Hand-over note: airport trolley team, after the site visit

They need a walk-behind battery tug that pushes rows of nested luggage trolleys back to the terminal. Today two people push each row by hand, and the ramps are hurting backs. We expect to sell 1,000 a year.

**The work**
- A row is 20 trolleys, 450 kg, rolling on its own wheels, on ramps up to 1 in 10.
- 5.6 km/h forward. No more than 1.6 km/h backward, toward the operator.
- From full speed down that ramp it must stop within 2.5 m, and hold there with the power off.
- One person drives it from behind or while walking at the head of the row. Hand height 950 to 1,150 mm.
- Any stop control must cut the drive and brake the tug even if the drive electronics fail.
- 36 V and a 1 kW drive, as on their other carts. An 8-hour shift, half of it rolling; recharged within 10 hours from a 230 V socket.

**The trolleys**
They can't be altered. Rear wheels are 100 to 160 mm in diameter, at tracks of 350 to 660 mm, and carry up to 25 kg each.

**The site**
- Outdoors, in rain.
- At most 850 mm wide (doors), 1,300 mm long (parking bay) and 310 kg (service lift).
- 45 mm clear of the floor for door sills.
- An amber warning light at least 1.1 m up, yet the tug parks under a shelf at 1,250 mm.

**Money and maker**
Works cost should stay under €3,500. The maker is a sheet-metal and welding shop. It has €10,000 for dedicated tooling, and can't make hardened gears.

**Design reasoning**

## What the ramp asks of the tyres

I allow 276 kg for the tug, so 726 kg moves with a full row. Rolling drag at 1.5 % is 107 N. A 1 in 10 ramp adds 726 × 9.81 × 0.0995 = 709 N. The climb takes about 815 N, or 130 N m on 318 mm wheels.

Grip decides the layout. The mass limit leaves little for ballast, so the batteries must load the driven wheels.

## Layout

| Choice | Taken | Alternative, and why it loses |
|---|---|---|
| Hold on the row | Two cradles under the nearest trolley's rear wheels | A push bar needs a fit for each trolley frame, and puts no weight on the tug |
| Wheels | Driven axle in front, one caster behind | A driven rear wheel in the caster's place carries about 980 N on the ramp; at 0.6 friction it pushes 590 N of the 815 N needed |
| Batteries | Three, each lying across, one behind the other: 519 mm | End to end lengthwise they take 918 mm and break the length limit; abreast over the axle they take 519 mm, and the tyres are 486 mm apart |
| Drive | Bought sealed transaxle | Two hub motors need a second controller and brake; our own gearbox needs hardened gears |
| Body | Laser-cut, folded and welded plate | Moulded covers would use up the tooling money |

I estimate the centre of mass 146 mm behind the axle and 349 mm up. On the ramp about 1,710 N of the tug's weight then rests on the drive wheels, and the trolley in the cradles adds to it. So the climb needs a friction of at most 815 / 1,710 = 0.48. Dry concrete gives that. A wet, smooth ramp must be tried.

The operator steers by swinging the column. The grips lie 692 mm behind the axle, the caster trails 60 mm, and the differential lets the wheels turn at different speeds.

## Drive and brake

- **Speed:** 5.6 km/h is 93 rpm at the wheels. The 16.8:1 gear puts the motor at 1,570 rpm.
- **Torque:** the unit gives 95 N m continuously and 245 N m at its peak. Level running takes 17 N m. The ramp's 130 N m is for short climbs only, and below full speed: 815 N at 1.56 m/s would take 1,270 W.
- **Brake:** springs apply 10 N m at the motor. Through the gear that is 168 N m, or 1,057 N at the floor, against 709 N on the ramp.
- **Shaft ends:** each is 19.05 mm. With full cradles a wheel carries about 1,340 N, 45 mm outside the shoulder: 90 MPa in bending. Half the motor's peak of 245 N m adds 90 MPa in torsion, before jolts and the keyway's notch. Their fatigue life with both has to be worked out before release.
- **Mounting:** square seats in rubber sleeves pass the torque into two 25 mm hangers, each closed from below by a 12 mm clamp.

The gear case is 176 mm across. On these wheels its top lies 6 mm under the battery floor, and the shroud below it clears the ground by 63 mm.

A pull rod at the rear frees the brake by hand. Its spring holds it home with about 9 N; pulled right out, it latches. The controller doesn't drive while the brake is released by hand.

## Holding wheels of many sizes

Each cradle is a 6 mm stirrup between a high outer cheek and a low inner kerb, 90 mm apart. The kerb ends below the smallest wheel's axle. A round keeper slides 110 mm down a sloping slot onto the wheel, and a star knob clamps it.

Five bolt positions, 30 mm apart, cover the tracks. The 12 mm front plate is tapped for all of them. A 5 kN strap runs from an eye on this plate to the leading trolley and holds the row when the tug brakes or backs.

## Grips that return to neutral

Both grips turn one 20 mm shaft, 30° each way. A roller on a sprung lever drops between two lobes of a collar and finds neutral. Two springs pull it with about 10 N each, so that one is left if the other breaks. A gear pair turns the potentiometer, and a separate switch confirms neutral.

## Stops, supply and cables

The radio receiver's stop relay and the stop button's contacts lie in series ahead of the coils of both contactor and brake. Either one opens the contactor and drops the brake without the controller. The key doesn't bridge the radio relay when the grips are live, since that would leave the remote's stop dead at hand. So the remote must be switched on, with good cells, for every drive. Whether its link holds from the steel holder on the column is to be tested; if it drops, the tug stops.

Four hours of level pushing take 107 N × 1.56 m/s / 0.65 × 4 h = 1.0 kWh. The three 90 Ah batteries hold 3.2 kWh, half of which I count as usable. The charger gives each battery 10 A.

Battery leads pass the access panel in a ribbed hose. The column harness dips in a drip loop before it rises. The drive leads end in one plug under the floor. The beacon's lead has slack behind its pole, which folds forward for parking.

## Pieces for a plate shop

| Pieces | Material | Process, and what it asks |
|---|---|---|
| Tub, side and rear plates, cradles | S235, 6 mm | Laser, brake; welded, then powder-coated |
| Front plate, caster pad, pole pad; hangers | S235, 12 mm; 25 mm | Laser; thick enough to tap |
| Housing, column, head, shroud | S235, 3 mm | Laser, brake; bend radius 3 mm |
| Hood, lid, access panel | S235, 2 and 3 mm | Laser, brake |
| Hub boss | S355 | Turned, reamed and broached after welding |
| Collar, keepers | 11SMnPb30 | Turned, milled, zinc-plated |
| Throttle shaft, release rod | S235 | Bar, cut or bent; cross-drilled |
| Throttle gear; pinion | Acetal; brass C360 | Turned, hobbed |
| Throttle and release springs | Stainless 304 | Coiled wire |
| Speed board | FR4 | Two-layer circuit board, lacquered |

Transaxle, wheels, caster, batteries, charger, controller, switches, gas struts, beacon and sign are bought.

## Building and reaching it

1. Weld and coat the chassis, then clamp the transaxle in from below and fit shroud, caster and hubs.
2. Fit the charger. Build the column on a bench, drop it in, bolt it and seal its joints.
3. Fit the electronics plate, batteries and access panel, then hood, wheels and cradles.

In service the hood opens on two struts. The batteries lift out by their handles, two screws free the access panel, and the shroud comes off alone.

## Check against the brief

| Target | Verdict |
|---|---|
| 450 kg up 1 in 10 | Torque met for short climbs: 130 N m against a peak of 245, but above the continuous 95. How long the motor can climb before it overheats has to be worked out for the site's longest ramp; wet grip to be tested |
| 5.6 and 1.6 km/h; 36 V, 1 kW | 36 V and 1 kW met; 5.6 km/h met on the level, where it takes 166 W. Reverse is set at the 1.6 limit itself, so the speed backing down the ramp must be measured, and the setting lowered if it runs over |
| Stop in 2.5 m, hold unpowered | Holding met on dry ground, to be tried on wet. Stop to be tested: with 40 kg for turning parts, 927 J / 455 N = 2.0 m, or 968 J / 427 N = 2.3 m with all 34 kg of ballast, plus the brake's delay. With that ballast the delay may last only about 0.06 s, as the tug gathers speed meanwhile; if the brake is slower, brake and ballast must be sized anew together |
| Wheels, tracks, 25 kg each | Met for trolley wheels up to 40 mm wide, fork and axle nuts included: the outer cheeks stand at most 700 mm apart inside, which leaves no play at the 660 mm track. The trolleys' width there has to be measured; see the caster below |
| Drive from either end; hands at 950 to 1,150 mm | Hands met: 1,055 mm. Radio remote at the head; grips behind, but only where the driver sees over the row, which the airport team has yet to accept |
| Stops without electronics | Met by the wiring, for the stop button and the remote's stop, with the key at hand or at remote |
| Shift and recharge | To be tested; 45 Ah at 10 A is 4.5 h plus the tail |
| Width 850 mm | Met: 768 over the knobs at the widest cradle setting |
| Length 1,300 mm | Met: 1,165 |
| Mass 310 kg | 276 estimated, without the ballast; to be weighed |
| Clearance 45 mm | Met: 55 under the cradles; besides the wheels, only the anti-static chain touches the floor |
| Light at 1.1 m, parking under 1,250 mm | Met: lens from 1,240 up; 1,114 folded |
| Rain | To be tested |
| €3,500 | Not costed; to be worked out for 1,000 a year before release. Folded plate, the bought transaxle and a single caster serve it |
| €10,000 tooling | Not costed; no moulds or press tools, only jigs, which must be priced too |

Dangers that remain:

- **Caster lift:** with 50 kg in the cradles about 258 N m holds the caster down, and an emergency stop may pitch the tug with some 285 N m. The controller's own braking, set to 160 N m at the axle, does nearly as much: 285 × 160 / 168 = 271 N m. The caster can then lift until the cradles touch the floor. A stronger brake would make this worse, and there are no anti-tip rollers. Steel ballast beside the caster must keep it down; its size has to be worked out for stops on the level and down the ramp, with a few trolleys as well as with 20, since a short row pitches the tug harder, within the 34 kg left below 310, and it lengthens the stop.
- **No obstacle sensor:** the person at the head of the row must watch the way. With the driver behind, nobody walks there, so a sign on the lid between the grips allows driving from behind only where the driver sees the way clear over the row, and calls for the remote at its head everywhere else. If the team can't work within that limit, the row needs a sensor at its head.

The model below has no ballast yet. No tug may go out to the airport until it has.

design.py (build123d, millimetres) builds the pieces and their assembly, and ends with product, the parts list, where each made piece names the folder of its shop programs. Its other words: bodies: what moves as one, the first standing still; joins: how the copies of a body hold; joints: a tree, each at 0 in the pose drawn; flexible: thin and springy; stops: copies that meet at the end of a range; loops: pins that close a linkage; couples: gears, screws, belts and cables; followers: pushed along until they touch; rolls: how it runs on the floor; springs: their two ends; cables: drawn only; order: each copy with the way it comes from, and how far; show: about six seconds of the product at work; along: threaded on before the wire is fixed; carries: the load of its use; yearly: how many are made in a year; spec: the ratings, loads, sizes and flows of such a product; drives: what moves each axis; tools: tool points with their payload. Part 1 of 5:

FILE: design.py
"""Walk-behind battery pusher for rows of luggage trolleys.

x is to the right, y forward from the lower edge of the rear face, z up from the floor.
"""

import math

from build123d import *


def grid(xs, ys):
    return [(x, y) for x in xs for y in ys]


def pair(size, middle=0):
    return (middle - size, middle + size)


# Stock
THIN, SHEET, PLATE, HEAVY = 2, 3, 6, 12
BEND_RADIUS = {THIN: 2, SHEET: 3, PLATE: 8}
CLEAR = {3: 3.4, 4: 4.5, 5: 5.5, 6: 6.6, 8: 9, 10: 11}
PITCH = {3: 0.5, 4: 0.7, 5: 0.8, 6: 1, 8: 1.25, 10: 1.5, 12: 1.75}
HEXAGON = {5: 8, 6: 10, 8: 13, 10: 16, 12: 18}
WELD_NUT = {4: (9, 3.5), 5: (10, 4), 6: (11, 5), 8: (14, 6.5)}  # DIN 929: across flats, height
NUT_PILOT = {4: 6, 5: 7, 6: 8, 8: 10.5}  # the hole that locates it
WASHER_T = 1.6
BORE_EDGE, HUB_EDGE = 0.5, 1  # chamfers
TAB_PLAY, TAB_SHORT = 0.2, 0.5  # a locating tab in its slot: play, and how far it ends below the far face

# Body
HALF = 359
LENGTH = 685
LEAN = 11  # the rear face and the column lean back
SKIRT_Z, REAR_Z, DECK_Z, SHOULDER_Z, TOP_Z = 225, 235, 410, 462, 660
TOP_HALF = 245
HOUSING_D = 95
INNER = HALF - PLATE
FRONT_Y = LENGTH - HEAVY
ARCH_R, NOSE_Z = 172, 200
FRONT_LOW_Z, FRONT_MID_Z, FRONT_MID_HALF = 140, 200, 110
FLOOR_Z, BAY_HALF = 253, 230  # underside of the floor, and the battery bay
BAY_Z = FLOOR_Z + PLATE
DRAINS, DRAIN_D = [(x, 14) for x in pair(200)], 8  # in the floor, under both ends of the charger's recess
OPENING_Z, OPENING_INSET, GUTTER_W = 560, 54, 30  # way into the electronics compartment, and the gutter round it
SHOULDER_RUN = (HALF - TOP_HALF) / (TOP_Z - SHOULDER_Z)


def lean_y(z, depth=0):
    """y of the leaning plane that lies depth in front of the rear face."""
    return depth / math.cos(math.radians(LEAN)) - (z - REAR_Z) * math.tan(math.radians(LEAN))


def rise(z, depth=0):
    """Distance up that plane at which it reaches the height z."""
    return (z - REAR_Z - depth * math.sin(math.radians(LEAN))) / math.cos(math.radians(LEAN))


def gable(bottom, top, inset=0):
    """The body's chamfered cross-section as (x, z), from the right foot over the top to the left."""
    slant = math.hypot(1, SHOULDER_RUN)
    right = [(HALF - inset, bottom), (HALF - inset, SHOULDER_Z - inset * (slant - 1) / SHOULDER_RUN),
             (HALF - (top - SHOULDER_Z) * SHOULDER_RUN - inset * slant, top)]
    return right + [(-x, z) for x, z in reversed(right)]


FRAME_TOP = rise(TOP_Z - SHEET, HOUSING_D)

# Pieces of the rear face are drawn on it: x to the right, y up the slope, z toward the operator.
REAR = Plane((0, 0, REAR_Z), (1, 0, 0), (0, -math.cos(math.radians(LEAN)), -math.sin(math.radians(LEAN))))
RECESS_HALF, RECESS_LOW, RECESS_HIGH, RECESS_D = 212, 74, 280, 80
RECESS_MID = (RECESS_LOW + RECESS_HIGH) / 2
CHARGER = (344, 184, 76)
CHARGER_SCREWS = grid(pair(194), pair(63, RECESS_MID + 10))
CHARGER_LEADS = [(x, RECESS_LOW + 23) for x in pair(190)]
INLET_AT, EARTH_AT, KEY_AT = (-297, 117), (-306, 72), (180, 334)
GLAND_FLANGE, GLAND_SCREW_R = (56, 5), 23
GLAND_SCREW = (INLET_AT[0], INLET_AT[1] + GLAND_SCREW_R)
GLAND_D, EARTH_WASHER_T, LUG_T, LUG_L = 20, 1, 0.8, 22
CORD_DEPTH, CORD_HOLE, CORD_BORE = 48, 20, 14  # mains cord and earth lead cross tub wall and recess side by side, this far in
CORD_WAY = REAR.from_local_coords((0, INLET_AT[1], -CORD_DEPTH))
SWITCH_HOLE = 22.3  # IEC 60947-5-1 cut-out

# Wheels and caster
WHEEL_R, TYRE_W, TRACK_HALF, AXLE_Y = 159, 95, 290.5, 500
RIM_R, TREAD_BLOCKS, TREAD_DEEP, TREAD_GAP, TREAD_ROW = 76, 32, 6, 8, 19
STUD_R, STUDS, STUD_HOLE = 42.5, 3, 10.5
SHOULDER_X, HUB_L, HUB_D, PILOT_D, HUB_STEP, HUB_FLANGE_D = 245, 50, 45, 40, 27, 116
AXLE_END_D, KEY_W, KEY_L = 19.05, 4.76, 36  # 3/4 inch axle end, 3/16 inch key to ASME B17.1
KEYWAY_TO = 11.7
DISC_Z = HUB_STEP + HEAVY
CASTER_Y, CASTER_H, CASTER_R, CASTER_W, TRAIL = 65, 241, 101.5, 50, 60
CASTER_PLATE = (102, 114, 6)
CASTER_BOLTS = grid(pair(33.5), pair(46))  # 67 x 92 pattern of an 8 inch plate caster
PAD = (140, 118)
CHAIN_AT, CHAIN_WIRE, CHAIN_PITCH, CHAIN_W, CHAIN_LINKS = (182, 26, 240.7), 4, 32, 16, 9  # DIN 5685 C
CHAIN_TRAIL = (68, 81.5)  # how far its last two links lean from the upright
FORWARD_KMH, REVERSE_KMH = 5.6, 1.6  # top speeds, set in the controller

# Transaxle, about the axle with z to the right
GEARBOX_X = 117
GEAR_M, HELIX, PINION_TEETH, RING_TEETH, GEAR_SHIFT, GEAR_W = 1.75, 20, 5, 84, 0.65, 30
RATIO = RING_TEETH / PINION_TEETH
GEAR_MT = GEAR_M / math.cos(math.radians(HELIX))
MOTOR_OFFSET = GEAR_MT * (PINION_TEETH + RING_TEETH) / 2
BEVEL_M, SIDE_TEETH, SPIDER_TEETH, BEVEL_FACE = 3.5, 16, 12, 11
SPIDER_BACK, SIDE_BACK, CROSS_PIN_Z = 36, 40, 34
JOURNAL_D, NEEDLE_D, NEEDLE_L = 25.4, 31.75, 19
CASE_R, CASE_SPLIT, CASE_BOSS = 88, 42, 48
CASE_SCREWS = grid(pair(62), pair(31))
SEAT, SLEEVE, SLEEVE_LIP, SEAT_SHOULDER, TUBE_END_X = 70, 78, 4, 5, 238
MOTOR_D, MOTOR_L, MOTOR_FACE, BRAKE_D, BRAKE_L = 114, 168, -68, 103, 43
BRAKE_NM, BRAKE_HEXAGON = 10, 10  # its torque, and the flats of the shaft's end that drive its disc
BRAKE_Z = MOTOR_FACE - MOTOR_L
LEVER_Z, LEVER_T, LEVER_R = BRAKE_Z - BRAKE_L - 12, 4, 42
BRAKE_LIFT, LEVER_SWING = 0.4, 27
CAM_SLOPE, CAM_NOTCHES = 0.2, ((0, 0.7), (LEVER_SWING, 0.15))  # angle and depth of each V in the lever's face
MOTOR_Y = AXLE_Y - MOTOR_OFFSET
HANGER_X, HANGER_T, HANGER_HALF, CLAMP_BOLT_Y = 175, 25, 64, 52
HANGER_TAP, HANGER_DRILL, HANGER_TAB = 22, 27, 40
CLAMP_X = HANGER_X + HANGER_T / 2
SHROUD_HALF, SHROUD_Z, SHROUD_REAR, SHROUD_FRONT, SHROUD_LIP, SHROUD_SKID = 198, 63, 332, 610, 34, 40
SHROUD_BOLTS = grid(pair(171), (SHROUD_REAR - 22, SHROUD_FRONT + 22))
DRIVE_SOCKET_AT, DRIVE_SOCKET_D, DRIVE_SOCKET_FLAT = (-110, 92), 36, 17
SHROUD_LEADS, SHROUD_HOLE, SHROUD_SLOT = (DRIVE_SOCKET_AT[0], 220), 30, 26

# Brake release
ROD_D, ROD_X, ROD_END_Y, ROD_TRAVEL, ROD_BEND, ROD_HOOK, ROD_THREAD = 8, -195, 70, 20, 12, 31, 14
ROD_Z = WHEEL_R + LEVER_R
ROD_HOOK_Y = MOTOR_Y + ROD_TRAVEL / 2
ROD_PATH = [(0, 0, 0), (0, ROD_HOOK_Y - ROD_END_Y, 0), (ROD_HOOK, ROD_HOOK_Y - ROD_END_Y, 0)]
GUIDE_Y, GUIDE_L, GUIDE_SPAN, GUIDE_SETTING = 130, 76, (-14, 46), 4
GUIDE_BOLTS = [(ROD_X + 30, y) for y in pair(13, GUIDE_Y + GUIDE_L / 2)]
ROD_PIN_D = 3
ROD_PINS = (GUIDE_Y + GUIDE_L - SHEET - ROD_PIN_D / 2, GUIDE_Y + GUIDE_L + ROD_TRAVEL + ROD_PIN_D / 2)  # either side of the guide's front leg
HOOK_HOLE_D, HOOK_HOLE_X = 2, ROD_HOOK - 3  # for a split pin ISO 1234, which with a washer keeps the hook in the brake lever
ROD_SPRING_D, ROD_SPRING_WIRE, ROD_SPRING_COILS, ROD_SPRING_FREE = 11, 0.9, 22, 100
ROD_SPRING_Y = (GUIDE_Y + SHEET, ROD_PINS[0] - ROD_PIN_D / 2 - WASHER_T)
ROD_SPRING_L = ROD_SPRING_Y[1] - ROD_SPRING_Y[0]

# Cradles, for trolley wheels of 100 to 160 mm at tracks of 350 to 660
CRADLE_STATIONS = [185 + 30 * k for k in range(5)]
CRADLE_X, CRADLE_W, CRADLE_REACH = CRADLE_STATIONS[3], 90, 191
CRADLE_LOW, CRADLE_HEEL, CRADLE_TOE, CRADLE_TOP = 55, 72, 160, 295
CHEEK_KNEE, KERB_TOP = 132, 92
WEEP_D = 20  # half-round notch in the kerb's sole, where rain leaves the cradle
CRADLE_HOLES = [195 + 28 * k for k in range(4)]  # the bolts' heads lie above the largest wheel's rim
CRADLE_BOLT_Z = CRADLE_HOLES[1::2]
KEEPER_D, KEEPER_L, KEEPER_NOSE, KEEPER_FLATS, KEEPER_TONGUE, KEEPER_PLAY = 25, 70, 2, 12, PLATE - 0.5, 0.4
KEEPER_AT, KEEPER_SLOPE, KEEPER_TRAVEL = (35, 264), 55, 110  # its upper place, and its slot from there down toward the toe
KEEPER_TAP, KEEPER_DRILL = 22, 28
KNOB_D, KNOB_H, KNOB_HUB, KNOB_HUB_H, KNOB_STUD, KNOB_INSERT = 40, 26, 14, 13, 20, (9, 15)  # DIN 6336, M8
EYE_Z, EYE_SHANK, EYE_WASHER_T, EYE_RING, EYE_R = 230, 17, 4, 22.5, 17.5
ROW_STRAP_W, ROLL_D, ROLL_CORE, ROLL_DROP = 25, 100, 30, 76  # the row's strap, rolled up under the eye

# Battery bay and access panel
BATTERY = (306, 173, 205)  # BCI group 27, 225 over the posts
BATTERY_Y = [233 + 173.2 * k for k in range(3)]
POSTS = [(x, -48) for x in pair(118)]
STRAP_W, STRAP_T = 38, 1.5
BATTERY_PLUG, BATTERY_PLUG_LAP, BATTERY_PLUG_POLE = (46, 64, 21), 22, 9.5
BATTERY_PLUG_AT, BATTERY_PLUG_HOLES = (285, 300), [(0, -43), (0, -23)]
BANK = (BATTERY_Y[0] - BATTERY[1] / 2, BATTERY_Y[-1] + BATTERY[1] / 2)
RAIL_LEG, RAIL_L, RAIL_X = 30, 430, BATTERY[0] / 2 + 0.5
ACCESS_Y, ACCESS_TOP, ACCESS_INSET, ACCESS_FOOT = 122, 575, 38, 19
ACCESS_NOTCH = (190, 228, 455)
HOSE_AT, HOSE_D, HOSE_BORE, HOSE_RIB, HOSE_RIBS = (210.5, 104.5, 437), 40, 31, 3, 6
HOSE_L = (2 * HOSE_RIBS - 1) * HOSE_RIB
SADDLE_Y, SADDLE_SPAN, SADDLE_TOP = 126, (192, 295), 428
ACCESS_SCREWS = [(x, ACCESS_Y + 11) for x in pair(175)]

# Electronics plate, as seen from the front: x to the machine's left, y up the slope
PANEL_STANDOFF = 10
PANEL_D = RECESS_D + PANEL_STANDOFF + PLATE
PANEL = Plane(REAR.from_local_coords((0, 0, -PANEL_D)), (-1, 0, 0), -REAR.z_dir)
PANEL_HALF, PANEL_LOW, PANEL_HIGH = 178, 48, 285
PANEL_SCREWS = grid(pair(165), (100, 262))
UNIT_FOOT = 3
UNITS = {  # middle, and the fixing holes from there
    "Controller": ((0, 150), grid(pair(42), pair(62))),
    "Contactor": ((-115, 222), [(x, 0) for x in pair(32)]),
    "Main fuse holder": ((-115, 150), [(0, y) for y in pair(17)]),
    "Horn": ((-105, 85), [(x, 0) for x in pair(36)]),
    "Receiver": ((8, 258), [(x, 0) for x in pair(42)]),
    "Fuse block": ((95, 240), [(0, y) for y in pair(31)]),
    "Interlock relay": ((145, 222), [(0, y) for y in pair(23)]),
}
SOCKET_AT, SOCKET_D, SOCKET_TAB = (-120, 296), 16, (60, 310)
BOARD, BOARD_R, BOARD_AT, BOARD_LIFT = (96, 72, 1.6), 3, (114, 148), 10
BOARD_HOLES = grid(pair(43), pair(31))
BOARD_SCREWS = [(BOARD_AT[0] + x, BOARD_AT[1] + y) for x, y in BOARD_HOLES]
UNIT_SCREWS = [(u + x, v + y) for (u, v), fixings in UNITS.values() for x, y in fixings]

# Hood
HOOD_Z, HOOD_REAR_TOP, HOOD_FRONT_TOP = DECK_Z + 3, 612, 570
HOOD_DEPTH = HOUSING_D + 6  # its rear edge leans with the housing
HOOD_REAR_Y = lean_y(HOOD_REAR_TOP, HOOD_DEPTH)
HOOD_FALL = (HOOD_REAR_TOP - HOOD_FRONT_TOP) / (LENGTH - HOOD_REAR_Y)
HOOD_RIM, RIB_Y, RIB_W, RIB_H, RIB_L = 28, 400, 50, 20, 520
HINGE_L, HINGE_LEAF, KNUCKLES, KNUCKLE_R, HINGE_PIN = 600, 30, 15, 4.5, 5
HINGE_AT = (LENGTH + KNUCKLE_R, DECK_Z + 1.5)
HINGE_SCREW_X, HINGE_SCREW_OFF = (-260, -130, 0, 130, 260), 19
HANDLE_AT, HANDLE = (172, 437), (80, 22)
LOCK_AT, LOCK_D, LOCK_FLATS, LOCK_L = (100, 438), 19, 16, 17
CAM_L, CAM_W, CAM_HOOK_R = 26, 17, 20
CATCH_X, CATCH_POST, CATCH_HOOK, CATCH_TAB = -335, 12, 12, 8
BUMPER_AT, BUMPER = (340, 74), 20
STRUT_X, STRUT_LOW, STRUT_HIGH = 258, (535, 440), (250, 560)
STRUT_L, STRUT_BALL_OFF, STRUT_TUBE, STRUT_GUIDE = 485, 13, 260, 12
STRUT_SHUT = math.dist(STRUT_LOW, STRUT_HIGH)
FOOT_W, FOOT_L = 50, 54
FOOT_BOLTS = [(40, y) for y in pair(14)]


def hood_angle(strut):
    """The angle at the hinge between the two ends of a strut of this length."""
    a, b = math.dist(HINGE_AT, STRUT_LOW), math.dist(HINGE_AT, STRUT_HIGH)
    return math.degrees(math.acos((a * a + b * b - strut * strut) / (2 * a * b)))


HOOD_OPEN = round(hood_angle(STRUT_L) - hood_angle(STRUT_SHUT), 1)

# Column and head
COLUMN_HALF, COLUMN_FOOT, COLUMN_LIP, COLUMN_PLAY = 81, 311, 34, 1
COLUMN_FRONT = HOUSING_D - SHEET
COLUMN_BOLTS = [(x, 327) for x in pair(57)]
FRONT_BOLTS = [(x, 345) for x in pair(60)]
COVER_SCREWS = grid(pair(62), (440, 595, 745))
COVER_GAP, COVER_SEAL = 2.6, (6, 4)  # between column cover and housing, and its seal's width and free height
BEAD = 4  # leg of the sealant's fillet round the column
GAUGE_S, GAUGE, GAUGE_SCREWS = 690, (84, 64, 24), [(0, y) for y in pair(22)]
HOLDER_HALF, HOLDER_LOW, HOLDER_H, HOLDER_D = 52, 478, 122, 45
REMOTE = (65, 115, 26)
HEAD_Z, HEAD_TOP, HEAD_Y = 1005, 1100, -248
HEAD_WALL = COLUMN_HALF - SHEET
HEAD_WAY = (0, -112, 44)  # cable way in the head's floor
LID_HALF, LID_SKIRT, LID_SCREWS = COLUMN_HALF + 0.4 + THIN, 18, [(y, 1088.5) for y in (-230, -172)]
LID_GAP, LID_SEAL, LID_EAVE = 2.6, (8, 4), 3  # between lid and walls, its seal's width and free height, and its lap over the cover
WALL_TOP = HEAD_TOP - THIN - LID_GAP
LID_FRONT = lean_y(WALL_TOP, COLUMN_FRONT + THIN) + LID_EAVE
STOP_Z, GUARD, GUARD_RING_D, GUARD_RING_L = 1073, (74, 62), 70, 30
HORN_BUTTON_AT, HORN_BUTTON_D = (-32, -150), 19
SIGN_AT, SIGN = (34, -158), (80, 130, 1)  # on the lid, beside the horn button
BAR_AT, BAR_D, BAR_HALF, GRIP_D, GRIP_L, TWIST = (-192, 1055), 20, 247, 29, 125, 30
BUSH_D, BUSH_L, BUSH_FLANGE = 23, 11.5, 1.5
BAR_STOP_X = HEAD_WALL - BUSH_FLANGE - 0.7
THROTTLE_M, THROTTLE_TEETH, POT_TEETH, THROTTLE_BACKLASH, MESH_PLAY = 1, 46, 18, 0.12, 0.2
THROTTLE_HUB = (32, 12, 10)  # hub diameter, hub length, tooth width
PINION_HUB = (15, 8, 12)
PINION_X, POT_X, POT_BUSH_D, POT_SHAFT_D, POT_FLAT, POT_TAB = -73, -39, 9.5, 6, 1.5, (10.5, 3)
POT_Z = BAR_AT[1] - THROTTLE_M * (THROTTLE_TEETH + POT_TEETH) / 2 - MESH_PLAY
GEAR_PIN_D, GEAR_PIN_X = 4, -BAR_STOP_X + THROTTLE_HUB[1] / 2
COLLAR_D, COLLAR_L, CAM_BAND = 48, 36, 10
LOBE_AT, LOBE_R, LOBE_FILLET = (13, 3), 15.5, 5.5  # the centring cam's two lobes and the hollow between them
NOTCH_R, NOTCH_DEEP = 8, 1.8  # the neutral switch's notch
NOTCH_AT = COLLAR_D / 2 - NOTCH_DEEP + NOTCH_R
ROLLER_D, ROLLER_W, ROLLER_STUD = 13, 9, 5
ROLLER_Z = BAR_AT[1] + LOBE_AT[1] + math.sqrt((LOBE_R + ROLLER_D / 2) ** 2 - LOBE_AT[0] ** 2)
COLLAR_PIN_X, COLLAR_PIN_D, COLLAR_PIN_L, DRIFT_D = 59, 6, 45, 10  # the collar's upright pin, and the hole in the floor that it is driven out through
ARM_D, ARM_L, ARM_REACH, JAW_SPAN = 6, 24, 36, (27, 39.5, 50)  # stop pin; tips, root and back of its stop's jaws from the shaft
CENTRING_X, CENTRING_AT, CENTRING_L, CENTRING_D, CENTRING_LIFT = 32, (-100, 1086.5), 130, 8, 5.5
LEVER_BUSH_D, LEVER_BUSH_L, LEVER_BUSH_FLANGE, KEY_HOLE_D = 10, 9.5, 1, 8
POST_X = CENTRING_X + PLATE + LEVER_BUSH_FLANGE + 0.3
SPRING_D, SPRING_WIRE, SPRING_COILS, SPRING_FREE, SPRING_L = 12, 1.2, 22, 47, 62  # both lengths inside the hooks
SPRING_OFF, HOOK_HOLE, HOOK_TONGUE, HOOK_HALF = 10.5, 3, (8, 3.5), 18  # one spring each side of the lever; hole and tongue for a hook
YOKE_AT, YOKE_H, YOKE_NOTCH, TAIL_Z = (CENTRING_X + PLATE / 2, CENTRING_AT[0] - CENTRING_L, 1076.5), 6.5, 2.5, 1072
LUG_AT = (*YOKE_AT[:2], YOKE_AT[2] - SPRING_L)
SPRING_TOPS, SPRING_FEET = ([(x, y, z) for x in pair(SPRING_OFF, middle)] for middle, y, z in (YOKE_AT, LUG_AT))
HEAD_TABS = {  # middle (x, y), and sizes along x and y, of each tab in the head's floor
    "Throttle stop": (COLLAR_PIN_X, -225, PLATE, 8),
    "Lever post": (POST_X + HEAVY / 2, CENTRING_AT[0], HEAVY, 16),
    "Spring lug": (*LUG_AT[:2], 14, THIN),
}
# V3 microswitch with a roller lever
MICRO, MICRO_HOLES, MICRO_HINGE = (27.8, 15.9, 10.3), [(-11.1, 5.15), (11.1, -5.15)], (-11.5, 8.2)
MICRO_ROLLER, MICRO_ROLLER_D, MICRO_FREE, MICRO_REST = (25, 3.6), 4.8, 6.9, 5.5  # roller from the hinge; the lever's slope when free and at neutral
MICRO_TIP = Vector(MICRO_HINGE) + Vector(MICRO_ROLLER).rotate(Axis.Z, MICRO_REST)
MICRO_AT = (40, BAR_AT[0] + NOTCH_AT - NOTCH_R + MICRO_ROLLER_D / 2 + MICRO_TIP.Y, BAR_AT[1] - MICRO_TIP.X)
MICRO_SCREWS = [(MICRO_AT[1] - v, MICRO_AT[2] + u) for u, v in MICRO_HOLES]
SENDER_SCREWS, SENDER_SETTING, CLINCH_D = [(x, -166) for x in pair(12)], 3, 4.2

# Light pole, about its pivot
POLE, POLE_WALL, POLE_R, POLE_GAP, POLE_FOLD = 25, 2, 3, 4.5, 90
POLE_AT = (COLUMN_HALF + POLE_GAP + POLE / 2, -140, 1026)
POLE_TAIL, POLE_JOINT, POLE_TOP, POLE_LEAD_Z, POLE_LEAD_D = 14, 58, 181, 74, 12
PIVOT_D, POLE_PIN_D, POLE_PIN_R, PLUNGER_R, PLUNGER_PIN, PLUNGER_TRAVEL = 12, 8, 45, 30, 8, 8
PIVOT_L = 30  # the ISO 7379 shoulder, longer than spacer and coated pole together so that the pole turns freely
PLUNGER_D, PLUNGER_PITCH = 15.875, 2.309  # 5/8-11 UNC
POLE_LEAD_AT, POLE_DRAIN_D, POLE_DRAIN_Z = (-172, 1028), 4, POLE_JOINT + 5
POLE_PAD = (-16, -14, 54, 54)
PLUNGER_HOLES = [(0, PLUNGER_R), (PLUNGER_R, 0)]
PAD_HOLE_D, PAD_HOLE_DEEP = 10, 8.5  # blind, to the drill's point
TRAY_HALF, TRAY_H, CAGE_H, WIRE, WIRE_BEND = 46, 36, 148, 3, 6
HOOP_HALF, HOOP_FOOT = TRAY_HALF - THIN - WIRE / 2, 12
HOOPS_ACROSS, HOOPS_ALONG, RING_Z = pair(36), pair(16), (67, 112)
TRAY_SCREWS, STROBE_SCREWS = grid(pair(32), pair(32)), [(x, 0) for x in pair(25)]
STROBE_BASE, STROBE_LENS = (66, 30), (55, 132)
LENS_RIBS, LENS_RIB, LENS_RIB_Z = 12, (1, 6), 42  # count, height and pitch, lowest

UP = (Align.CENTER, Align.CENTER, Align.MIN)


# Features. Each adds to, or cuts from, the part that is being built.
def outline(corners, plane=Plane.XY):
    """A sketch through corners (x, y); (x, y, r) is rounded."""
    with BuildSketch(plane) as sketch:
        Polygon(*[c[:2] for c in corners], align=None)
        for x, y, radius in (c for c in corners if len(c) == 3):
            fillet(sketch.vertices().sort_by_distance((x, y, 0))[0], radius)
    return sketch.sketch


def box(x0, y0, x1, y1, radius=0):
    return [(x, y, radius) if radius else (x, y) for x, y in ((x0, y0), (x1, y0), (x1, y1), (x0, y1))]


def centred(width, height, radius=0):
    return box(-width / 2, -height / 2, width / 2, height / 2, radius)


def tabbed(x0, x1, y, middle, length, wall):
    """An edge from x0 to x1 with a tab that reaches into a wall of this thickness (a negative one lies below the edge)."""
    near, far = pair(math.copysign(length / 2, x1 - x0), middle)
    end = y + wall - math.copysign(TAB_SHORT, wall)
    return [(x0, y), (near, y), (near, end), (far, end), (far, y), (x1, y)]


def tab_slot(x, y, width, length):
    return box(x - (width + TAB_PLAY) / 2, y - (length + TAB_PLAY) / 2, x + (width + TAB_PLAY) / 2, y + (length + TAB_PLAY) / 2)


def plate(corners, thickness, plane=Plane.XY, mode=Mode.ADD):
    extrude(outline(corners, plane), thickness, dir=plane.z_dir, mode=mode)


def pegs(points, diameter, length, plane=Plane.XY, mode=Mode.ADD):
    with Locations(*[plane.location * Location(p) for p in points]):
        Cylinder(diameter / 2, length, align=UP, mode=mode)


def holes(points, diameter, depth, plane=Plane.XY):
    pegs(points, diameter, depth, plane, Mode.SUBTRACT)


def turned(profile, plane=Plane.XY, mode=Mode.ADD):
    """Revolves (radius, z) corners about the plane's normal."""
    side = Plane(plane.origin, plane.x_dir, -plane.y_dir)
    revolve(outline(profile, side), Axis(plane.origin, plane.z_dir), mode=mode)


def hexagon(flats, height, plane=Plane.XY, mode=Mode.ADD):
    plate(ring_of(flats / math.sqrt(3), 6), height, plane, mode)


def ring_of(radius, count, start=0):
    angles = [math.radians(start + 360 * k / count) for k in range(count)]
    return [(radius * math.cos(a), radius * math.sin(a)) for a in angles]


def blind(diameter, depth):
    """The corners of a drilled hole, with its point."""
    return [(diameter / 2, depth - 0.3 * diameter), (0, depth)]


def tapped(d, tap, drill):
    """The corners of a blind tapped hole, from its mouth."""
    core = d - PITCH[d] + 0.05
    return [(0, 0), (d / 2, 0), (d / 2, tap), (core / 2, tap), *blind(core, drill)]


def flat(points):
    return Face(Wire.make_polygon(points))


def flange(plane, a, b, thickness, angle, corners):
    """Folds a flange on the edge a-b of a plate (metal to its left); a positive angle folds up.
    Its corners are measured from the middle of that edge, with y outward."""
    a, b = plane.from_local_coords(a), plane.from_local_coords(b)
    along, through, radius = (b - a).normalized(), plane.z_dir * thickness, BEND_RADIUS[thickness]
    axis = Axis(a + plane.z_dir * (thickness + radius), -along) if angle > 0 else Axis(a - plane.z_dir * radius, along)
    revolve(flat([a, b, b + through, a + through]), axis, abs(angle))
    middle, edge, face = (Vector(Vertex(p).rotate(axis, abs(angle))) for p in ((a + b) / 2, a, (a + b) / 2 + through))
    plate(corners, thickness, Plane(middle, edge - middle, face - middle))


def folded(near, far, thickness):
    """A sheet folded through the corners near and far of one face; the metal lies on the side (next - this) x (far - near)."""
    near, far = [Vector(p) for p in near], [Vector(p) for p in far]
    normals = [(near[i + 1] - near[i]).cross(far[i] - near[i]).normalized() for i in range(len(near) - 1)]
    start = (near[0], far[0])
    for i in range(1, len(near) - 1):
        line = (far[i] - near[i]).normalized()
        back, on = normals[i - 1].cross(line), line.cross(normals[i])
        angle = 180 - back.get_angle(on)
        inward = normals[i - 1] * math.copysign(1, on.dot(normals[i - 1]))
        radius = BEND_RADIUS[thickness] + (thickness if on.dot(normals[i - 1]) > 0 else 0)
        setback = radius * math.tan(math.radians(angle / 2))
        ends = [row[i] + line * pick(setback * (row[j] - row[i]).dot(line) / (row[j] - row[i]).dot(way) for j, way in ((i - 1, back), (i + 1, on)))
                for row, pick in ((near, max), (far, min))]
        a, b = (p + back * setback for p in ends)
        through = normals[i - 1] * thickness
        extrude(flat([start[0], a, b, start[1]]), thickness, dir=normals[i - 1])
        revolve(flat([a, b, b + through, a + through]), Axis(a + inward * radius, on.cross(back)), angle)
        start = [p + on * setback for p in ends]
    extrude(flat([start[0], near[-1], far[-1], start[1]]), thickness, dir=normals[-1])


def channel(section, x0, x1, thickness):
    """A sheet folded through (y, z) corners, from x0 to x1; the metal lies to the right of the way through them."""
    folded([(x0, y, z) for y, z in section], [(x1, y, z) for y, z in section], thickness)


def bent_wire(corners, diameter, radius):
    with BuildLine() as path:
        FilletPolyline(*corners, radius=radius)
    with BuildSketch(Plane(corners[0], z_dir=Vector(corners[1]) - Vector(corners[0]))) as section:
        Circle(diameter / 2)
    sweep(section.sketch, path.wire())


def flank(module, teeth, radii, pressure, thick):
    """(radius, half angle) along an involute tooth that is thick on its pitch circle."""
    pitch = module * teeth / 2
    base = pitch * math.cos(math.radians(pressure))
    roll = lambda r: math.tan(a := math.acos(min(base / r, 1))) - a
    return [(r, thick / (2 * pitch) + roll(pitch) - roll(r)) for r in radii]


def toothed(module, teeth, root, tip, thick, pressure=20, first=0):
    """The face of an involute gear whose first tooth lies first degrees from x."""
    foot = max(root, module * teeth / 2 * math.cos(math.radians(pressure)))
    side = flank(module, teeth, [foot + (tip - foot) * k for k in (0, 0.12, 0.35, 0.65, 1)], pressure, thick)
    spot = lambda r, a: (r * math.cos(a), r * math.sin(a))
    edges = []
    for k in range(teeth):
        mid, step = math.radians(first) + 2 * math.pi * k / teeth, 2 * math.pi / teeth
        for way in (-1, 1):
            edges.append(Edge.make_spline([spot(r, mid + way * a) for r, a in side]))
            if foot > root:
                edges.append(Edge.make_line(spot(root, mid + way * side[0][1]), spot(foot, mid + way * side[0][1])))
        edges.append(Edge.make_three_point_arc(spot(tip, mid - side[-1][1]), spot(tip, mid), spot(tip, mid + side[-1][1])))
        edges.append(Edge.make_three_point_arc(spot(root, mid + side[0][1]), spot(root, mid + step / 2), spot(root, mid + step - side[0][1])))
    return Face(Wire(edges))


# Chassis weldment
def make_tub():
    """Battery floor, bay walls and both decks in one folded plate."""
    section = [(-INNER, DECK_Z), (-BAY_HALF, DECK_Z), (-BAY_HALF, BAY_Z), (BAY_HALF, BAY_Z), (BAY_HALF, DECK_Z), (INNER, DECK_Z)]
    floor, deck, slot = Plane.XY.offset(FLOOR_Z), Plane.XY.offset(DECK_Z - PLATE), STRAP_W / 2 + 2
    with BuildPart() as tub:
        folded([(x, FRONT_Y, z) for x, z in section], [(x, lean_y(z - PLATE, PLATE), z) for x, z in section], PLATE)
        plate(box(-slot, BANK[0] - PLATE, slot, BANK[0], 1), PLATE, floor, Mode.SUBTRACT)
        plate([(-slot, BANK[1], 1), (slot, BANK[1], 1), (slot, LENGTH), (-slot, LENGTH)], PLATE, floor, Mode.SUBTRACT)
        for x in pair(CLAMP_X):
            plate(tab_slot(x, AXLE_Y, HANGER_T, HANGER_TAB), PLATE, floor, Mode.SUBTRACT)
        plate(tab_slot(CATCH_X + CATCH_POST / 2, LOCK_AT[0], CATCH_TAB, PLATE), PLATE, deck, Mode.SUBTRACT)
        with BuildSketch(floor), Locations(DRIVE_SOCKET_AT):
            Circle(DRIVE_SOCKET_D / 2 + 0.2)
            Rectangle(2 * DRIVE_SOCKET_FLAT + 0.4, 2 * DRIVE_SOCKET_D, mode=Mode.INTERSECT)
        extrude(amount=PLATE, mode=Mode.SUBTRACT)
        holes([(BATTERY_PLUG_AT[0] + x, BATTERY_PLUG_AT[1] + y) for x, y in BATTERY_PLUG_HOLES], 5, PLATE, deck)
        holes(SHROUD_BOLTS + GUIDE_BOLTS, 6, PLATE, floor)
        holes(ACCESS_SCREWS, 5, PLATE, floor)
        holes(DRAINS, DRAIN_D, PLATE, floor)
        holes([(side * (STRUT_X + x), STRUT_LOW[0] + y) for side in (-1, 1) for x, y in FOOT_BOLTS], CLEAR[6], PLATE, deck)
        holes([tuple(CORD_WAY)[1:]], CORD_HOLE, PLATE, Plane.YZ.offset(-BAY_HALF - PLATE))
    return tub.part


def make_side_plate():
    top, step = SHOULDER_Z - 1.6, lean_y(DECK_Z, HOUSING_D)
    with BuildPart() as side:
        plate([(lean_y(SKIRT_Z), SKIRT_Z, 3), (AXLE_Y, SKIRT_Z), (AXLE_Y, NOSE_Z), (LENGTH, NOSE_Z, 3), (LENGTH, DECK_Z),
               (step, DECK_Z, 3), (lean_y(top, HOUSING_D), top), (lean_y(top), top)], PLATE)
        holes([(AXLE_Y, WHEEL_R)], 2 * ARCH_R, PLATE)
    return side.part


def make_rear_plate():
    shape = [(x, rise(z, PLATE)) for x, z in gable(0, TOP_Z - SHEET, SHEET)]
    (_, knee), (top_x, top) = shape[1], shape[2]
    knee += (HALF - SHEET - INNER) / SHOULDER_RUN / math.cos(math.radians(LEAN))
    slot = (COLUMN_HALF + COLUMN_PLAY, COLUMN_HALF - 2 * SHEET - COLUMN_PLAY)  # the column's sides drop into two slots
    right = [(INNER, 0), (INNER, knee), (top_x, top, 4), (slot[0], top), (slot[0], COLUMN_FOOT), (slot[1], COLUMN_FOOT), (slot[1], top, 3)]
    inside = Plane.XY.offset(-PLATE)
    with BuildPart() as rear:
        plate(right + [(-c[0], *c[1:]) for c in reversed(right)], PLATE, inside)
        plate(box(-RECESS_HALF, RECESS_LOW, RECESS_HALF, RECESS_HIGH, 3), PLATE, inside, Mode.SUBTRACT)
        holes(COLUMN_BOLTS, NUT_PILOT[8], PLATE, inside)
        holes([KEY_AT], SWITCH_HOLE, PLATE, inside)
        holes([INLET_AT], GLAND_D + 0.4, PLATE, inside)
        holes([GLAND_SCREW], 4, PLATE, inside)
        holes([EARTH_AT], 6, PLATE, inside)
    return rear.part


def shoulder(side):
    """Chamfer and top flat of the rear housing, on one side of the column."""
    section = [(side * x, z) for x, z in ((HALF, SHOULDER_Z), (TOP_HALF, TOP_Z), (COLUMN_HALF + COLUMN_PLAY, TOP_Z))]
    rear, front = [(x, lean_y(z), z) for x, z in section], [(x, lean_y(z, HOUSING_D), z) for x, z in section]
    with BuildPart() as cap:
        folded(*((rear, front) if side > 0 else (front, rear)), SHEET)
    return cap.part


def make_right_shoulder():
    return shoulder(1)


def make_left_shoulder():
    return shoulder(-1)


def arch(outer, inner, depth, thickness):
    """A leaning band between two of the body's sections; its front face lies depth ahead of the rear face."""
    edge = lambda section: [(x, rise(z, depth - thickness)) if k in (0, 5) else (x, rise(z, depth), 4) for k, (x, z) in enumerate(section)]
    return edge(outer) + edge(inner)[::-1]


def make_housing_frame():
    """Front wall of the rear housing, open to the electronics."""
    outer = gable(DECK_Z, TOP_Z - SHEET, SHEET)
    for k in (0, 1, 4, 5):
        outer[k] = (math.copysign(INNER, outer[k][0]), outer[k][1] + (k in (1, 4)) * (PLATE - SHEET) / SHOULDER_RUN)
    front = Plane.XY.offset(-HOUSING_D)
    with BuildPart() as frame:
        plate(arch(outer, gable(DECK_Z, OPENING_Z, OPENING_INSET), HOUSING_D, SHEET), SHEET, front)
        holes(FRONT_BOLTS, 8 + 2 * COLUMN_PLAY, SHEET, front)
    return frame.part


def make_gutter():
    """Seam-welded square on the leaning frame, so that rain from the hood's joint runs against the frame and down both sides to the deck."""
    ahead = -REAR.z_dir * GUTTER_W
    near = [Vector(x, lean_y(z, HOUSING_D), z) for x, z in gable(DECK_Z, OPENING_Z, OPENING_INSET)]
    far = [Vector(p.X, lean_y(DECK_Z, HOUSING_D + GUTTER_W), DECK_Z) if k in (0, 5) else p + ahead for k, p in enumerate(near)]
    with BuildPart() as gutter:
        folded(near[::-1], far[::-1], THIN)
    return gutter.part


def pan(width, height, thickness, depth, plane=Plane.XY, sides=range(4)):
    """A tray of these inside sizes: floor on the plane, walls up to depth above the floor's inside."""
    radius = BEND_RADIUS[thickness]
    floor = centred(width - 2 * radius, height - 2 * radius)
    plate(floor, thickness, plane)
    for k in sides:
        a, b = floor[k], floor[(k + 1) % 4]
        half, ear, top = math.dist(a, b) / 2, radius - 0.3, depth - radius
        right = [(half, 0), (half + ear, thickness), (half + ear, top)]
        flange(plane, a, b, thickness, 90, right + [(-x, y) for x, y in reversed(right)])


def make_charger_recess():
    """Its corners and its rim are seam-welded; what drips on its roof runs back and off both ends."""
    back = Plane.XY.offset(-RECESS_D - SHEET)
    with BuildPart() as recess:
        pan(2 * RECESS_HALF, RECESS_HIGH - RECESS_LOW, SHEET, RECESS_D - PLATE, back.shift_origin((0, RECESS_MID, back.origin.Z)))
        holes(CHARGER_SCREWS, NUT_PILOT[6], SHEET, back)
        holes(PANEL_SCREWS, 7.1, SHEET, back)
        holes(CHARGER_LEADS, 20, SHEET, back)
        holes([(INLET_AT[1], -CORD_DEPTH)], CORD_HOLE, SHEET, Plane.YZ.offset(-RECESS_HALF - SHEET))
    return recess.part


def make_front_plate():
    right = [(FRONT_MID_HALF, FRONT_MID_Z, 20), (FRONT_MID_HALF + FRONT_MID_Z - FRONT_LOW_Z, FRONT_LOW_Z, 20), (INNER, FRONT_LOW_Z, 20), (INNER, DECK_Z)]
    with BuildPart() as front:
        plate(right + [(-c[0], *c[1:]) for c in reversed(right)], HEAVY)
        holes(grid([side * x for side in (-1, 1) for x in CRADLE_STATIONS], CRADLE_BOLT_Z), 8, HEAVY)
        holes(grid(HINGE_SCREW_X, [HINGE_AT[1] - HINGE_SCREW_OFF]), 5, HEAVY)
        holes([(0, EYE_Z)], 10, HEAVY)
    return front.part


def make_caster_pad():
    with BuildPart() as pad:
        plate(centred(*PAD, 10), HEAVY)
        holes(CASTER_BOLTS, 10, HEAVY)
    return pad.part


def make_axle_hanger():
    """Takes the transaxle's square seat from below; its tab locates it in the floor."""
    s, top = SLEEVE / 2, FLOOR_Z - WHEEL_R
    with BuildPart() as hanger:
        plate([(-HANGER_HALF, -s, 2), (-s, -s, 2), (-s, s, 4), (s, s, 4), (s, -s, 2), (HANGER_HALF, -s, 2),
               *tabbed(HANGER_HALF, -HANGER_HALF, top, 0, HANGER_TAB, PLATE)], HANGER_T)
        for x in pair(CLAMP_BOLT_Y):
            turned(tapped(8, HANGER_TAP, HANGER_DRILL), Plane((x, -s, HANGER_T / 2), z_dir=(0, 1, 0)), Mode.SUBTRACT)
    return hanger.part


def make_axle_clamp():
    with BuildPart() as clamp:
        plate(centred(HANGER_T, 2 * HANGER_HALF, 4), HEAVY)
        holes([(0, y) for y in pair(CLAMP_BOLT_Y)], CLEAR[8], HEAVY)
    return clamp.part


def make_battery_rail():
    """Its foot is open over the shroud's bolts; one pattern serves both sides."""
    with BuildPart() as rail:
        channel([(0, RAIL_LEG), (0, 0), (RAIL_LEG, 0)], RAIL_L / 2, -RAIL_L / 2, SHEET)
        holes([(side * (y - BATTERY_Y[1]), x - RAIL_X) for x, y in SHROUD_BOLTS if x > 0 for side in (-1, 1)], 9, SHEET)
    return rail.part


def make_lock_catch():
    """Its finger lies straight under the lock's axis, so that a pull on the hood can't turn the cam."""
    under = LOCK_AT[1] - CAM_HOOK_R + 0.6 - DECK_Z
    with BuildPart() as catch:
        plate([*tabbed(0, CATCH_POST, 0, CATCH_POST / 2, CATCH_TAB, -PLATE), (CATCH_POST, under + 7, 4), (-CATCH_HOOK, under + 7, 2), (-CATCH_HOOK, under, 1), (0, under, 1.5)], PLATE)
    return catch.part


def make_hose_saddle():
    """Stands on the deck and takes the cable hose between two ribs."""
    (inner, outer), (x, _, z) = SADDLE_SPAN, HOSE_AT
    with BuildPart() as saddle:
        plate([(inner, DECK_Z, 3), (outer, DECK_Z), (outer, SADDLE_TOP, 6), (inner, SADDLE_TOP)], THIN)
        holes([(x, z)], HOSE_D - 2 * HOSE_RIB + 0.6, THIN)
    return saddle.part


def make_chain_tab():
    top = FLOOR_Z - CHAIN_AT[2]
    with BuildPart() as tab:
        plate([(-15, -13, 8), (15, -13, 8), (15, top), (-15, top)], PLATE)
        holes([(0, 0)], 6, PLATE)
    return tab.part


# Under the body
def make_drive_shroud():
    """The drive leads' grommet snaps out through a slot, so that the shroud comes off alone."""
    rear, front = SHROUD_REAR, SHROUD_FRONT
    section = [(rear - SHROUD_LIP, FLOOR_Z), (rear + SHEET, FLOOR_Z), (rear + SHEET, SHROUD_Z + SHEET), (front - SHROUD_SKID, SHROUD_Z + SHEET),
               (front - SHEET, SHROUD_Z + SHROUD_SKID), (front - SHEET, FLOOR_Z), (front + SHROUD_LIP, FLOOR_Z)]
    wall = Plane.XZ.offset(-rear - SHEET)
    with BuildPart() as shroud:
        channel(section, -SHROUD_HALF, SHROUD_HALF, SHEET)
        plate([(-HALF, ROD_Z - 14), (ROD_X + 12, ROD_Z - 14, 8), (ROD_X + 12, BAY_Z), (-HALF, BAY_Z)], SHROUD_LIP + SHEET, wall, Mode.SUBTRACT)
        plate(box(-STRAP_W / 2 - 3, FLOOR_Z - 14, STRAP_W / 2 + 3, LENGTH, 3), LENGTH, Plane.XZ.offset(-LENGTH), Mode.SUBTRACT)
        holes([SHROUD_LEADS], SHROUD_HOLE, SHEET, wall)
        plate(box(SHROUD_LEADS[0] - SHROUD_SLOT / 2, SHROUD_LEADS[1], SHROUD_LEADS[0] + SHROUD_SLOT / 2, BAY_Z), SHROUD_LIP + SHEET, wall, Mode.SUBTRACT)
        holes(SHROUD_BOLTS, CLEAR[6], SHEET, Plane.XY.offset(FLOOR_Z - SHEET))
    return shroud.part


def make_release_rod():
    with BuildPart() as rod:
        bent_wire(ROD_PATH, ROD_D, ROD_BEND)
        chamfer(rod.faces().filter_by(GeomType.PLANE).edges(), BORE_EDGE)
        holes([(0, y - ROD_END_Y) for y in ROD_PINS], ROD_PIN_D, ROD_D, Plane.XY.offset(-ROD_D / 2))
        holes([(HOOK_HOLE_X, 0)], HOOK_HOLE_D, ROD_D, Plane.XZ.offset(ROD_END_Y - ROD_HOOK_Y - ROD_D / 2))
    return rod.part


def make_rod_guide():
    """Its slots set the rod's stroke to the brake lever."""
    top = FLOOR_Z - ROD_Z
    with BuildPart() as guide:
        channel([(0, -14), (0, top), (GUIDE_L, top), (GUIDE_L, -14)], *GUIDE_SPAN, SHEET)
        holes([(0, 0)], ROD_D + 0.8, GUIDE_L, Plane.XZ.offset(-GUIDE_L))
        with BuildSketch(Plane.XY.offset(top - SHEET)), Locations(*[(x - ROD_X, y - GUIDE_Y) for x, y in GUIDE_BOLTS]):
            SlotCenterToCenter(GUIDE_SETTING, CLEAR[6], rotation=90)
        extrude(amount=SHEET, mode=Mode.SUBTRACT)
    return guide.part


def make_release_spring():
    """Holds the rod home, with the brake on: 9 N, five times the weight of rod and knob."""
    return sleeve(ROD_SPRING_D - 2 * ROD_SPRING_WIRE, ROD_SPRING_D, ROD_SPRING_L)


def make_hub_boss():
    bore, body, pilot = AXLE_END_D / 2, HUB_D / 2, PILOT_D / 2
    with BuildPart() as boss:
        turned([(bore, BORE_EDGE), (bore + BORE_EDGE, 0), (body - HUB_EDGE, 0), (body, HUB_EDGE), (body, HUB_STEP), (pilot, HUB_STEP),
                (pilot, HUB_L - HUB_EDGE), (pilot - HUB_EDGE, HUB_L), (bore + BORE_EDGE, HUB_L), (bore, HUB_L - BORE_EDGE)])
        plate(box(0, -KEY_W / 2, KEYWAY_TO, KEY_W / 2), HUB_L, mode=Mode.SUBTRACT)
    return boss.part


def make_hub_flange():
    with BuildPart() as disc:
        pegs([(0, 0)], HUB_FLANGE_D, HEAVY)
        holes([(0, 0)], PILOT_D + 0.3, HEAVY)
        holes(ring_of(STUD_R, STUDS), STUD_HOLE, HEAVY)
    return disc.part


# Cradles, from the front face of the body
CHEEK_SOLE = [(3, CRADLE_HEEL + 3, 11), (CRADLE_REACH / 2, CRADLE_LOW + 3, 11), (CRADLE_REACH - 3, CRADLE_HEEL + 3, 11)]


def make_cradle():
    """The stirrup in which one rear wheel of the first trolley stands, between cheek and kerb."""
    section = [(0, CRADLE_TOP), (0, CRADLE_HEEL), (CRADLE_REACH / 2, CRADLE_LOW), (CRADLE_REACH, CRADLE_HEEL), (CRADLE_REACH, CRADLE_TOE)]
    with BuildPart() as cradle:
        channel(section, CRADLE_W / 2, -CRADLE_W / 2, PLATE)
        holes(grid([0], CRADLE_HOLES), CLEAR[8], PLATE, Plane.XZ.offset(-PLATE))
    return cradle.part

def make_cradle_cheek():
    """The outboard side, with the keeper's slot."""
    crest = CHEEK_KNEE - (CRADLE_TOP - CRADLE_TOE) / math.tan(math.radians(KEEPER_SLOPE))
    slot = Plane(Location(KEEPER_AT, -KEEPER_SLOPE))
    end, half = (KEEPER_D + KEEPER_PLAY) / 2, (KEEPER_FLATS + KEEPER_PLAY) / 2
    with BuildPart() as cheek:
        plate([*CHEEK_SOLE, (CRADLE_REACH - 3, CRADLE_TOE, 4), (CHEEK_KNEE, CRADLE_TOE, 15), (crest, CRADLE_TOP, 12), (3, CRADLE_TOP, 2)], PLATE)
        plate(box(-end, -half, KEEPER_TRAVEL + end, half, 2), PLATE, slot, Mode.SUBTRACT)
    return cheek.part


def make_cradle_kerb():
    """The inboard side; it ends below the axle of the smallest wheel."""
    with BuildPart() as kerb:
        plate([*CHEEK_SOLE, (CRADLE_REACH - 3, KERB_TOP, 3), (3, KERB_TOP, 3)], PLATE)
        holes([CHEEK_SOLE[1][:2]], WEEP_D, PLATE)
    return kerb.part


def make_cart_keeper():
    """Slid down onto the wheel and clamped by its knob. Its tongue runs in the cheek's slot, and ends short of the washer."""
    r, foot = KEEPER_D / 2, Plane.XY.offset(-KEEPER_TONGUE)
    with BuildPart() as keeper:
        turned([(0, -KEEPER_TONGUE), (r, -KEEPER_TONGUE), (r, KEEPER_L - KEEPER_NOSE), (r - KEEPER_NOSE, KEEPER_L), (0, KEEPER_L)])
        for way in (-1, 1):
            plate(box(-r, way * KEEPER_FLATS / 2, r, way * KEEPER_D), KEEPER_TONGUE, foot, Mode.SUBTRACT)
        turned(tapped(8, KEEPER_TAP, KEEPER_DRILL), foot, Mode.SUBTRACT)
    return keeper.part


# Electronics compartment
def make_electronics_plate():
    """The controller's heat sink; its tab holds the harness socket above the charger's recess."""
    back, (left, right), top = Plane.XY.offset(-PLATE), pair(SOCKET_TAB[0] / 2, SOCKET_AT[0]), SOCKET_TAB[1]
    *foot, corner = box(-PANEL_HALF, PANEL_LOW, PANEL_HALF, PANEL_HIGH, 6)
    with BuildPart() as panel:
        plate([*foot, (right, PANEL_HIGH, 6), (right, top, 6), (left, top, 6), (left, PANEL_HIGH, 6), corner], PLATE, back)
        holes(PANEL_SCREWS, CLEAR[5], PLATE, back)
        holes(UNIT_SCREWS, 4, PLATE, back)
        holes(BOARD_SCREWS, 4.2, PLATE, back)
        holes([SOCKET_AT], SOCKET_D + 0.3, PLATE, back)
    return panel.part


def make_speed_board():
    with BuildPart() as board:
        plate(centred(*BOARD[:2], BOARD_R), BOARD[2])
        holes(BOARD_HOLES, 3.2, BOARD[2])
    return board.part


def make_access_panel():
    """Drawn on its front face; top and shoulders fold back to the housing, the foot forward."""
    turn = BEND_RADIUS[THIN] + THIN
    edge = gable(DECK_Z + 1, ACCESS_TOP - turn, ACCESS_INSET + turn)
    (left, right, top), foot, ear = ACCESS_NOTCH, BAY_Z + turn, DECK_Z + 1
    reach = lambda z: ACCESS_Y - turn - lean_y(z - turn, HOUSING_D) - 1.5
    with BuildPart() as panel:
        plate([*edge, (4 - BAY_HALF, ear, 3), (4 - BAY_HALF, foot + 8, 4), (-left, foot + 8, 2), (-left, foot), (left, foot),
               (left, top, 18), (right, top, 18), (right, ear, 3)], THIN)
        for a, b in zip(edge, edge[1:]):
            half = math.dist(a, b) / 2 - 1
            way = (Vector(b) - Vector(a)).normalized()
            flange(Plane.XY, Vector(a) + way, Vector(b) - way, THIN, 90, [(half, 0), (half, reach(a[1]), 2), (-half, reach(b[1]), 2), (-half, 0)])
        flange(Plane.XY, (-left, foot), (left, foot), THIN, -90, [(left, 0), (left, ACCESS_FOOT - THIN, 3), (-left, ACCESS_FOOT - THIN, 3), (-left, 0)])
        holes([(x, y - ACCESS_Y) for x, y in ACCESS_SCREWS], CLEAR[5], THIN, Plane((0, BAY_Z, 0), (1, 0, 0), (0, 1, 0)))
    return panel.part


# Hood
def hood_inside(y):
    """Height of the underside of the hood's top."""
    return HOOD_FRONT_TOP + (LENGTH - y) * HOOD_FALL - THIN * math.hypot(1, HOOD_FALL)


def make_hood():
    left = Plane.YZ.offset(-HALF)
    with BuildPart() as hood:
        folded([(x, lean_y(z, HOOD_DEPTH), z) for x, z in gable(HOOD_Z, HOOD_REAR_TOP)], [(x, LENGTH, z) for x, z in gable(HOOD_Z, HOOD_FRONT_TOP)], THIN)
        plate(centred(HANDLE[0] + 0.4, HANDLE[1] + 0.4, 3), 2 * HALF, left.shift_origin((-HALF, *HANDLE_AT)), Mode.SUBTRACT)
        with BuildSketch(left.shift_origin((-HALF, *LOCK_AT))):
            Circle(LOCK_D / 2 + 0.15)
            Rectangle(2 * LOCK_D, LOCK_FLATS + 0.3, mode=Mode.INTERSECT)
        extrude(amount=THIN, mode=Mode.SUBTRACT)
    return hood.part


def make_hood_front():
    with BuildPart() as front:
        plate([c if k in (0, 5) else (*c, 3) for k, c in enumerate(gable(HOOD_Z, hood_inside(LENGTH), THIN))], SHEET)
        holes(grid(HINGE_SCREW_X, [HINGE_AT[1] + HINGE_SCREW_OFF]), NUT_PILOT[5], SHEET)
    return front.part


def make_hood_rim():
    depth = HOOD_DEPTH + 1 + THIN
    top = hood_inside(lean_y(HOOD_REAR_TOP - THIN, depth))
    with BuildPart() as rim:
        plate(arch(gable(HOOD_Z, top, THIN), gable(HOOD_Z, top - HOOD_RIM, THIN + HOOD_RIM), depth, THIN), THIN, Plane.XY.offset(-depth))
    return rim.part


def make_hood_rib():
    with BuildPart() as rib:
        channel([(-RIB_W / 2, 0), (-RIB_W / 2, -RIB_H), (RIB_W / 2, -RIB_H), (RIB_W / 2, 0)], RIB_L / 2, -RIB_L / 2, THIN)
    return rib.part


def make_strut_lug():
    y, z = STRUT_HIGH
    with BuildPart() as lug:
        plate([(-14, -15, 10), (14, -15, 10), (35, hood_inside(y + 35) - z), (-35, hood_inside(y - 35) - z)], SHEET)
        holes([(0, 0)], 8.4, SHEET)
    return lug.part


def make_strut_foot():
    stud, turn = STRUT_LOW[1] - DECK_Z, BEND_RADIUS[PLATE] + PLATE
    with BuildPart() as foot:
        plate([(turn, -FOOT_W / 2), (FOOT_L, -FOOT_W / 2, 5), (FOOT_L, FOOT_W / 2, 5), (turn, FOOT_W / 2)], PLATE)
        flange(Plane.XY, (turn, FOOT_W / 2), (turn, -FOOT_W / 2), PLATE, 90,
               [(FOOT_W / 2, 0), (FOOT_W / 2, stud, 12), (-FOOT_W / 2, stud, 12), (-FOOT_W / 2, 0)])
        holes(FOOT_BOLTS, 6, PLATE)
        holes([(0, stud)], 8.4, PLATE, Plane.YZ)
    return foot.part


# Column and head
def make_column():
    """A lipped channel, open to the front, cut level at the top for the head."""
    lip = COLUMN_HALF - COLUMN_LIP
    section = [(lip, COLUMN_FRONT), (COLUMN_HALF, COLUMN_FRONT), (COLUMN_HALF, -SHEET), (-COLUMN_HALF, -SHEET), (-COLUMN_HALF, COLUMN_FRONT), (-lip, COLUMN_FRONT)]
    front = Plane.XY.offset(-COLUMN_FRONT)
    with BuildPart() as column:
        folded([(x, COLUMN_FOOT, -d) for x, d in section], [(x, rise(HEAD_Z, d if d > 0 else d - SHEET), -d) for x, d in section], SHEET)
        holes(COLUMN_BOLTS, CLEAR[8] + 2 * COLUMN_PLAY, SHEET)
        holes(FRONT_BOLTS, NUT_PILOT[8], SHEET, front)
        holes(COVER_SCREWS, NUT_PILOT[4], SHEET, front)
    return column.part


def make_column_cover():
    depth = COLUMN_FRONT + THIN
    front = Plane.XY.offset(-depth)
    with BuildPart() as cover:
        plate(box(-COLUMN_HALF, FRAME_TOP + COVER_GAP, COLUMN_HALF, rise(WALL_TOP, depth - THIN / 2), 1), THIN, front)
        holes(COVER_SCREWS + [(x, GAUGE_S + y) for x, y in GAUGE_SCREWS], CLEAR[4], THIN, front)
        holes([(0, GAUGE_S)], 18, THIN, front)
    return cover.part
